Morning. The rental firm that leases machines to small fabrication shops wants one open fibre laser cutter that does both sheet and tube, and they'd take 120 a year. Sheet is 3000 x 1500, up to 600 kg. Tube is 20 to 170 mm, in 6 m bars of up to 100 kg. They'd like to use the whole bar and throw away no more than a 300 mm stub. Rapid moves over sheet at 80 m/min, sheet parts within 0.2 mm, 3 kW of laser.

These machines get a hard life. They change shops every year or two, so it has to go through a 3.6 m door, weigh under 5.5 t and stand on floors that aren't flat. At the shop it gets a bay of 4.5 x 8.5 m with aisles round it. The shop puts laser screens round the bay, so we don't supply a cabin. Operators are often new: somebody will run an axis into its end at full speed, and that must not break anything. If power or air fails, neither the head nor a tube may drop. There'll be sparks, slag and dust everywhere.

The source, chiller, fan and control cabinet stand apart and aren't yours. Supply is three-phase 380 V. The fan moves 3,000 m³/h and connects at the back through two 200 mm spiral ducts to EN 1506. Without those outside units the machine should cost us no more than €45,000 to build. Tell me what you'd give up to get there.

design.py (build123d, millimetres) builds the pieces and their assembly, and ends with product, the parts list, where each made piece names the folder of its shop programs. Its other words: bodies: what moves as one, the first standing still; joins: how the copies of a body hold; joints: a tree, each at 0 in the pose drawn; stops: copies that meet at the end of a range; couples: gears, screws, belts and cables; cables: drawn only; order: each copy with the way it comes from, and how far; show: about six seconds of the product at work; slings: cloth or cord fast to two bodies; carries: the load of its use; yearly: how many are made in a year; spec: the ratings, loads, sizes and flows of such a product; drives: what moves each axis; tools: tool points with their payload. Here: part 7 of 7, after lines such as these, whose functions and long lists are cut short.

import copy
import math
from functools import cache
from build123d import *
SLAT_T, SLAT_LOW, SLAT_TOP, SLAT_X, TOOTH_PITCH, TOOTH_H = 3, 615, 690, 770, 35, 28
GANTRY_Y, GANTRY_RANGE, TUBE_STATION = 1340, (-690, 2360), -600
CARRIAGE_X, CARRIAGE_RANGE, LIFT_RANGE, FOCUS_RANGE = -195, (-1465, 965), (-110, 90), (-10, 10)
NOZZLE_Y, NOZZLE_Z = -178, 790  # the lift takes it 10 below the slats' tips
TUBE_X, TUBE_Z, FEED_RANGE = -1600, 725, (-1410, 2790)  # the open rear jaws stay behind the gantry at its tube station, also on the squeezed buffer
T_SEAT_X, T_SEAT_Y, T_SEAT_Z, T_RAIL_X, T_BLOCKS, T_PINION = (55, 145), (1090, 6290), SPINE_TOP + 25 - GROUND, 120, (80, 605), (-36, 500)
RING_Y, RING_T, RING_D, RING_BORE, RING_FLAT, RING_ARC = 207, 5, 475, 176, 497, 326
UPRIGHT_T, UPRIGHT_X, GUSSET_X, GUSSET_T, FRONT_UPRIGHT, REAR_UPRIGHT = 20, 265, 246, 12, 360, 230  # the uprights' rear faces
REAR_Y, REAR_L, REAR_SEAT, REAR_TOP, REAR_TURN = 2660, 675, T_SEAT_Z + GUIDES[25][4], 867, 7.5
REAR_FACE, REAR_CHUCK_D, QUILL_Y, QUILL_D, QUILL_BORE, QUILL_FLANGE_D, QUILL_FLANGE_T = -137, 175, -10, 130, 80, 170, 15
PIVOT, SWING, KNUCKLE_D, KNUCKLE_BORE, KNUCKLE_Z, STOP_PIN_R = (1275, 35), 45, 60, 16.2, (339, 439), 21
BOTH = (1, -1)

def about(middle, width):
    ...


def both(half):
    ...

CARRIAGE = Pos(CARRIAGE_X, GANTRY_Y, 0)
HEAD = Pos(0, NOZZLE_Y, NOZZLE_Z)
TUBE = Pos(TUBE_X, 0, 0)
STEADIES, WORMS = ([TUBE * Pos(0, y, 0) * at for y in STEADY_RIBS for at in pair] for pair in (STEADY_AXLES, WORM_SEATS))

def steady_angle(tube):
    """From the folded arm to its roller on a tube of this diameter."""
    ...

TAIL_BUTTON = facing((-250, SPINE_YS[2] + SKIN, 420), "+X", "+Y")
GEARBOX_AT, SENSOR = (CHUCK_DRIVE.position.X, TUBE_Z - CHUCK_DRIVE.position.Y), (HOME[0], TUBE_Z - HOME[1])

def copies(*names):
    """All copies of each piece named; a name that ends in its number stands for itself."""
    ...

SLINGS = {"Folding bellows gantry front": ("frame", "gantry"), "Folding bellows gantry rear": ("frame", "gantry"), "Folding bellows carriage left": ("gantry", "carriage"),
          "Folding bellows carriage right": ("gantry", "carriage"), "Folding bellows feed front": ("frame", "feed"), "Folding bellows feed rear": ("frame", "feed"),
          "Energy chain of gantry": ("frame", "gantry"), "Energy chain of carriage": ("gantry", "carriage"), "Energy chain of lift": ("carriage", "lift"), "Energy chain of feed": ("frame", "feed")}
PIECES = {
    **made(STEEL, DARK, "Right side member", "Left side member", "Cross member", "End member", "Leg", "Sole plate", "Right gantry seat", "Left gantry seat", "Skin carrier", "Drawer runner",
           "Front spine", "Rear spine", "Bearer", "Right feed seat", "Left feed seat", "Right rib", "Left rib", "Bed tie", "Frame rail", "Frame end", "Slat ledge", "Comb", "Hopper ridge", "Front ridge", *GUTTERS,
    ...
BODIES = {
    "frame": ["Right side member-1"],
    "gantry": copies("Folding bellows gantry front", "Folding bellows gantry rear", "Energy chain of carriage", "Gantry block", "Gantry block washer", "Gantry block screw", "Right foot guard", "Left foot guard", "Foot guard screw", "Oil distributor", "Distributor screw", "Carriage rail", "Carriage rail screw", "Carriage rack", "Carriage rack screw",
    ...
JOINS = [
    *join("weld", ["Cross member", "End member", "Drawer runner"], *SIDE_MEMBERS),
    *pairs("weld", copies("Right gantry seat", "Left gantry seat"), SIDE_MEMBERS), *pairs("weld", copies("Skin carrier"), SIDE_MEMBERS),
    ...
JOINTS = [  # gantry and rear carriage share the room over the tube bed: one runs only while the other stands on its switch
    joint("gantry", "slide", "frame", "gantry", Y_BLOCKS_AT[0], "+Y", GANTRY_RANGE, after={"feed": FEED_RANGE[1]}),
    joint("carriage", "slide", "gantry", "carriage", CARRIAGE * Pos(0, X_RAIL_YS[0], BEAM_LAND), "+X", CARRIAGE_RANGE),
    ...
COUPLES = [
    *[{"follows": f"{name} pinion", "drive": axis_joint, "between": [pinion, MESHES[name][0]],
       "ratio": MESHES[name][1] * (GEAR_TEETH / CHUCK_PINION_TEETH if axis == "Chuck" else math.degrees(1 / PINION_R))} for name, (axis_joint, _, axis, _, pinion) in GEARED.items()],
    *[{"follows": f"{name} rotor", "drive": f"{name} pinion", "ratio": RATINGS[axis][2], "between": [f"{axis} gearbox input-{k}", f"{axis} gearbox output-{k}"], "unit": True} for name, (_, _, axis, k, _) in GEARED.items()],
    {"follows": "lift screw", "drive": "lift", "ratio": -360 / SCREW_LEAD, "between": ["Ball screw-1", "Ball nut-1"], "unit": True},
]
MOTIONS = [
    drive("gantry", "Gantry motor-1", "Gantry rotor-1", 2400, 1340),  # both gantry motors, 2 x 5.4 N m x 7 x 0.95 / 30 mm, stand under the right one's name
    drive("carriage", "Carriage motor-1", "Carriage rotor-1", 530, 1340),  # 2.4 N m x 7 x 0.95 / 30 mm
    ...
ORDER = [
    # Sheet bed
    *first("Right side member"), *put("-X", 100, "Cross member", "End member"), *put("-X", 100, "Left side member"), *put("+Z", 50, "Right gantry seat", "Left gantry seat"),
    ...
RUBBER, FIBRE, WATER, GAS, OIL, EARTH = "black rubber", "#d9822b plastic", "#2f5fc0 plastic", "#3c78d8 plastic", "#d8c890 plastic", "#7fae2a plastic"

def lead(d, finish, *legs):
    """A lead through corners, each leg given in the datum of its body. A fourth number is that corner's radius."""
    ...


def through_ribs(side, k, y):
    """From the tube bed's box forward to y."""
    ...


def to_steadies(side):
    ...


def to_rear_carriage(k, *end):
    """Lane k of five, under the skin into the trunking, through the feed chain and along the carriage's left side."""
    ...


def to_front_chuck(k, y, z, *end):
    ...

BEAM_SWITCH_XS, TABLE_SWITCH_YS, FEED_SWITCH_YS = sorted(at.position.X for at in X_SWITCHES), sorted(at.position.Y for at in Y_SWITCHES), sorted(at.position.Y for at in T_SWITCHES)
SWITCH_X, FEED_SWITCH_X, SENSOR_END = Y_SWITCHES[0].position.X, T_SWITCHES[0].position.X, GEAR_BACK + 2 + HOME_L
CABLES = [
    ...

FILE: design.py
    lead(5, RUBBER, *to_rear_carriage(4, (None, 250, None), (None, 345, SENSOR[1] - 30), (SENSOR[0], 345, SENSOR[1]), (SENSOR[0], REAR_UPRIGHT + SENSOR_END, SENSOR[1]))),
    lead(10, RUBBER, *to_front_chuck(3, 685, 527, (139, 685, 527))),
    lead(5, RUBBER, *to_front_chuck(0, 505, SENSOR[1], (SENSOR[0], 505, SENSOR[1]), (SENSOR[0], FRONT_UPRIGHT + SENSOR_END, SENSOR[1]))),
    *[lead(8, GAS, *to_front_chuck(1 + 3 * k, 525 + 20 * k, 500, (283, 525 + 20 * k, z), (283, 287, z), (220, 287, z))) for k, z in enumerate(about(TUBE_Z, 10))],
    lead(5, RUBBER, *to_front_chuck(5, 565, 500, (294, 565, TUBE_Z), (294, 420, TUBE_Z), (294, 420, 889))),
    lead(5, RUBBER, ("frame", TUBE, [*through_ribs(-1, 7, 6730)[1], *[(TAIL_BUTTON.position.X, y, TAIL_BUTTON.position.Z) for y in (6730, TAIL_BUTTON.position.Y - 32)]])),
    lead(4, RUBBER, *to_front_chuck(6, 6745, 392, (FEED_SWITCH_X, 6745, 392), (FEED_SWITCH_X, T_SEAT_Y[1] + 300, 392), (45, T_SEAT_Y[1] + 100, 392), (45, T_SEAT_Y[1] - 100, 409),
                                    (FEED_SWITCH_X, T_SEAT_Y[1] - 140, 409), (FEED_SWITCH_X, FEED_SWITCH_YS[2] + 18, 409))),
    *[lead(4, RUBBER, ("frame", TUBE, [(FEED_SWITCH_X, y, 409) for y in (a + 18, b - 18)])) for a, b in zip(FEED_SWITCH_YS, FEED_SWITCH_YS[1:])],
    *[lead(7, RUBBER, ("frame", TUBE, points)) for side in BOTH for points in to_steadies(side)],
]

SHOW_TUBE = 60
TUBE_HELD = {f"{end} jaw {k}": open_r - SHOW_TUBE / 2 for end, open_r in (("front", RING_BORE / 2), ("rear", 14)) for k in range(1, 5)} | {f"steady {k + 1}": steady_angle(SHOW_TUBE) for k in range(len(STEADIES))}
SHOW = [
    {"move": {"feed": FEED_RANGE[1], "lift": SLAT_TOP + 3 - NOZZLE_Z, "focus": -3, **{f"damper {k}": 90 for k in range(1, 5)}}, "seconds": 3},  # the rear carriage parks; down to the sheet
    {"move": {"carriage": 300}, "seconds": 0.5},  # a gusset is cut
    {"move": {"gantry": 300}, "seconds": 0.5},
    {"move": {"gantry": 0, "carriage": 0}, "seconds": 0.6},
    {"move": {"lift": 60, "focus": 0, "gantry": TUBE_STATION}, "seconds": 0.7},
    {"move": {"carriage": TUBE_X - CARRIAGE_X, **TUBE_HELD}, "seconds": 1.8},  # over to the tube, while steadies and jaws take it
    {"move": {"lift": TUBE_Z + SHOW_TUBE / 2 + 1 - NOZZLE_Z}, "seconds": 0.4},
    {"move": {"front rotation": 360, "rear rotation": 360}, "seconds": 1.2, "steady": True},  # a length is cut off
    {"move": {"lift": 60, "feed": FEED_RANGE[1] - 800}, "seconds": 1.2},  # the steadies guide the stock into the front chuck again
]

product = {
    "name": "Fibre laser cutter for sheet and tube",
    "yearly": 120,
    "pieces": PIECES,
    "bodies": BODIES,
    "joins": JOINS,
    "joints": JOINTS,
    "couples": COUPLES,
    "drives": MOTIONS,
    "tools": [{"on": "Nozzle-1", "at": list((CARRIAGE * HEAD).position), "payload_kg": 0}, {"on": "Rear chuck-1", "at": [TUBE_X, REAR_Y + REAR_FACE, TUBE_Z], "payload_kg": 100}],
    "slings": [[one, *bodies] for name, bodies in SLINGS.items() for one in copies(name)],  # the bellows are cloth; the cable chains are hinged plastic links
    "stops": [{"joint": "console", "at": end, "between": ["Arm top plate-1", "Stop pin-1"]} for end in both(SWING)],
    "cables": CABLES,
    "order": ORDER,
    "show": SHOW,
    "carries": [{"on": copies("Slat"), "newtons": 5900}],  # a sheet of 600 kg
    "spec": {"size": [3863, 7245, 1855], "grams": 4300000, "volts": 380},
}
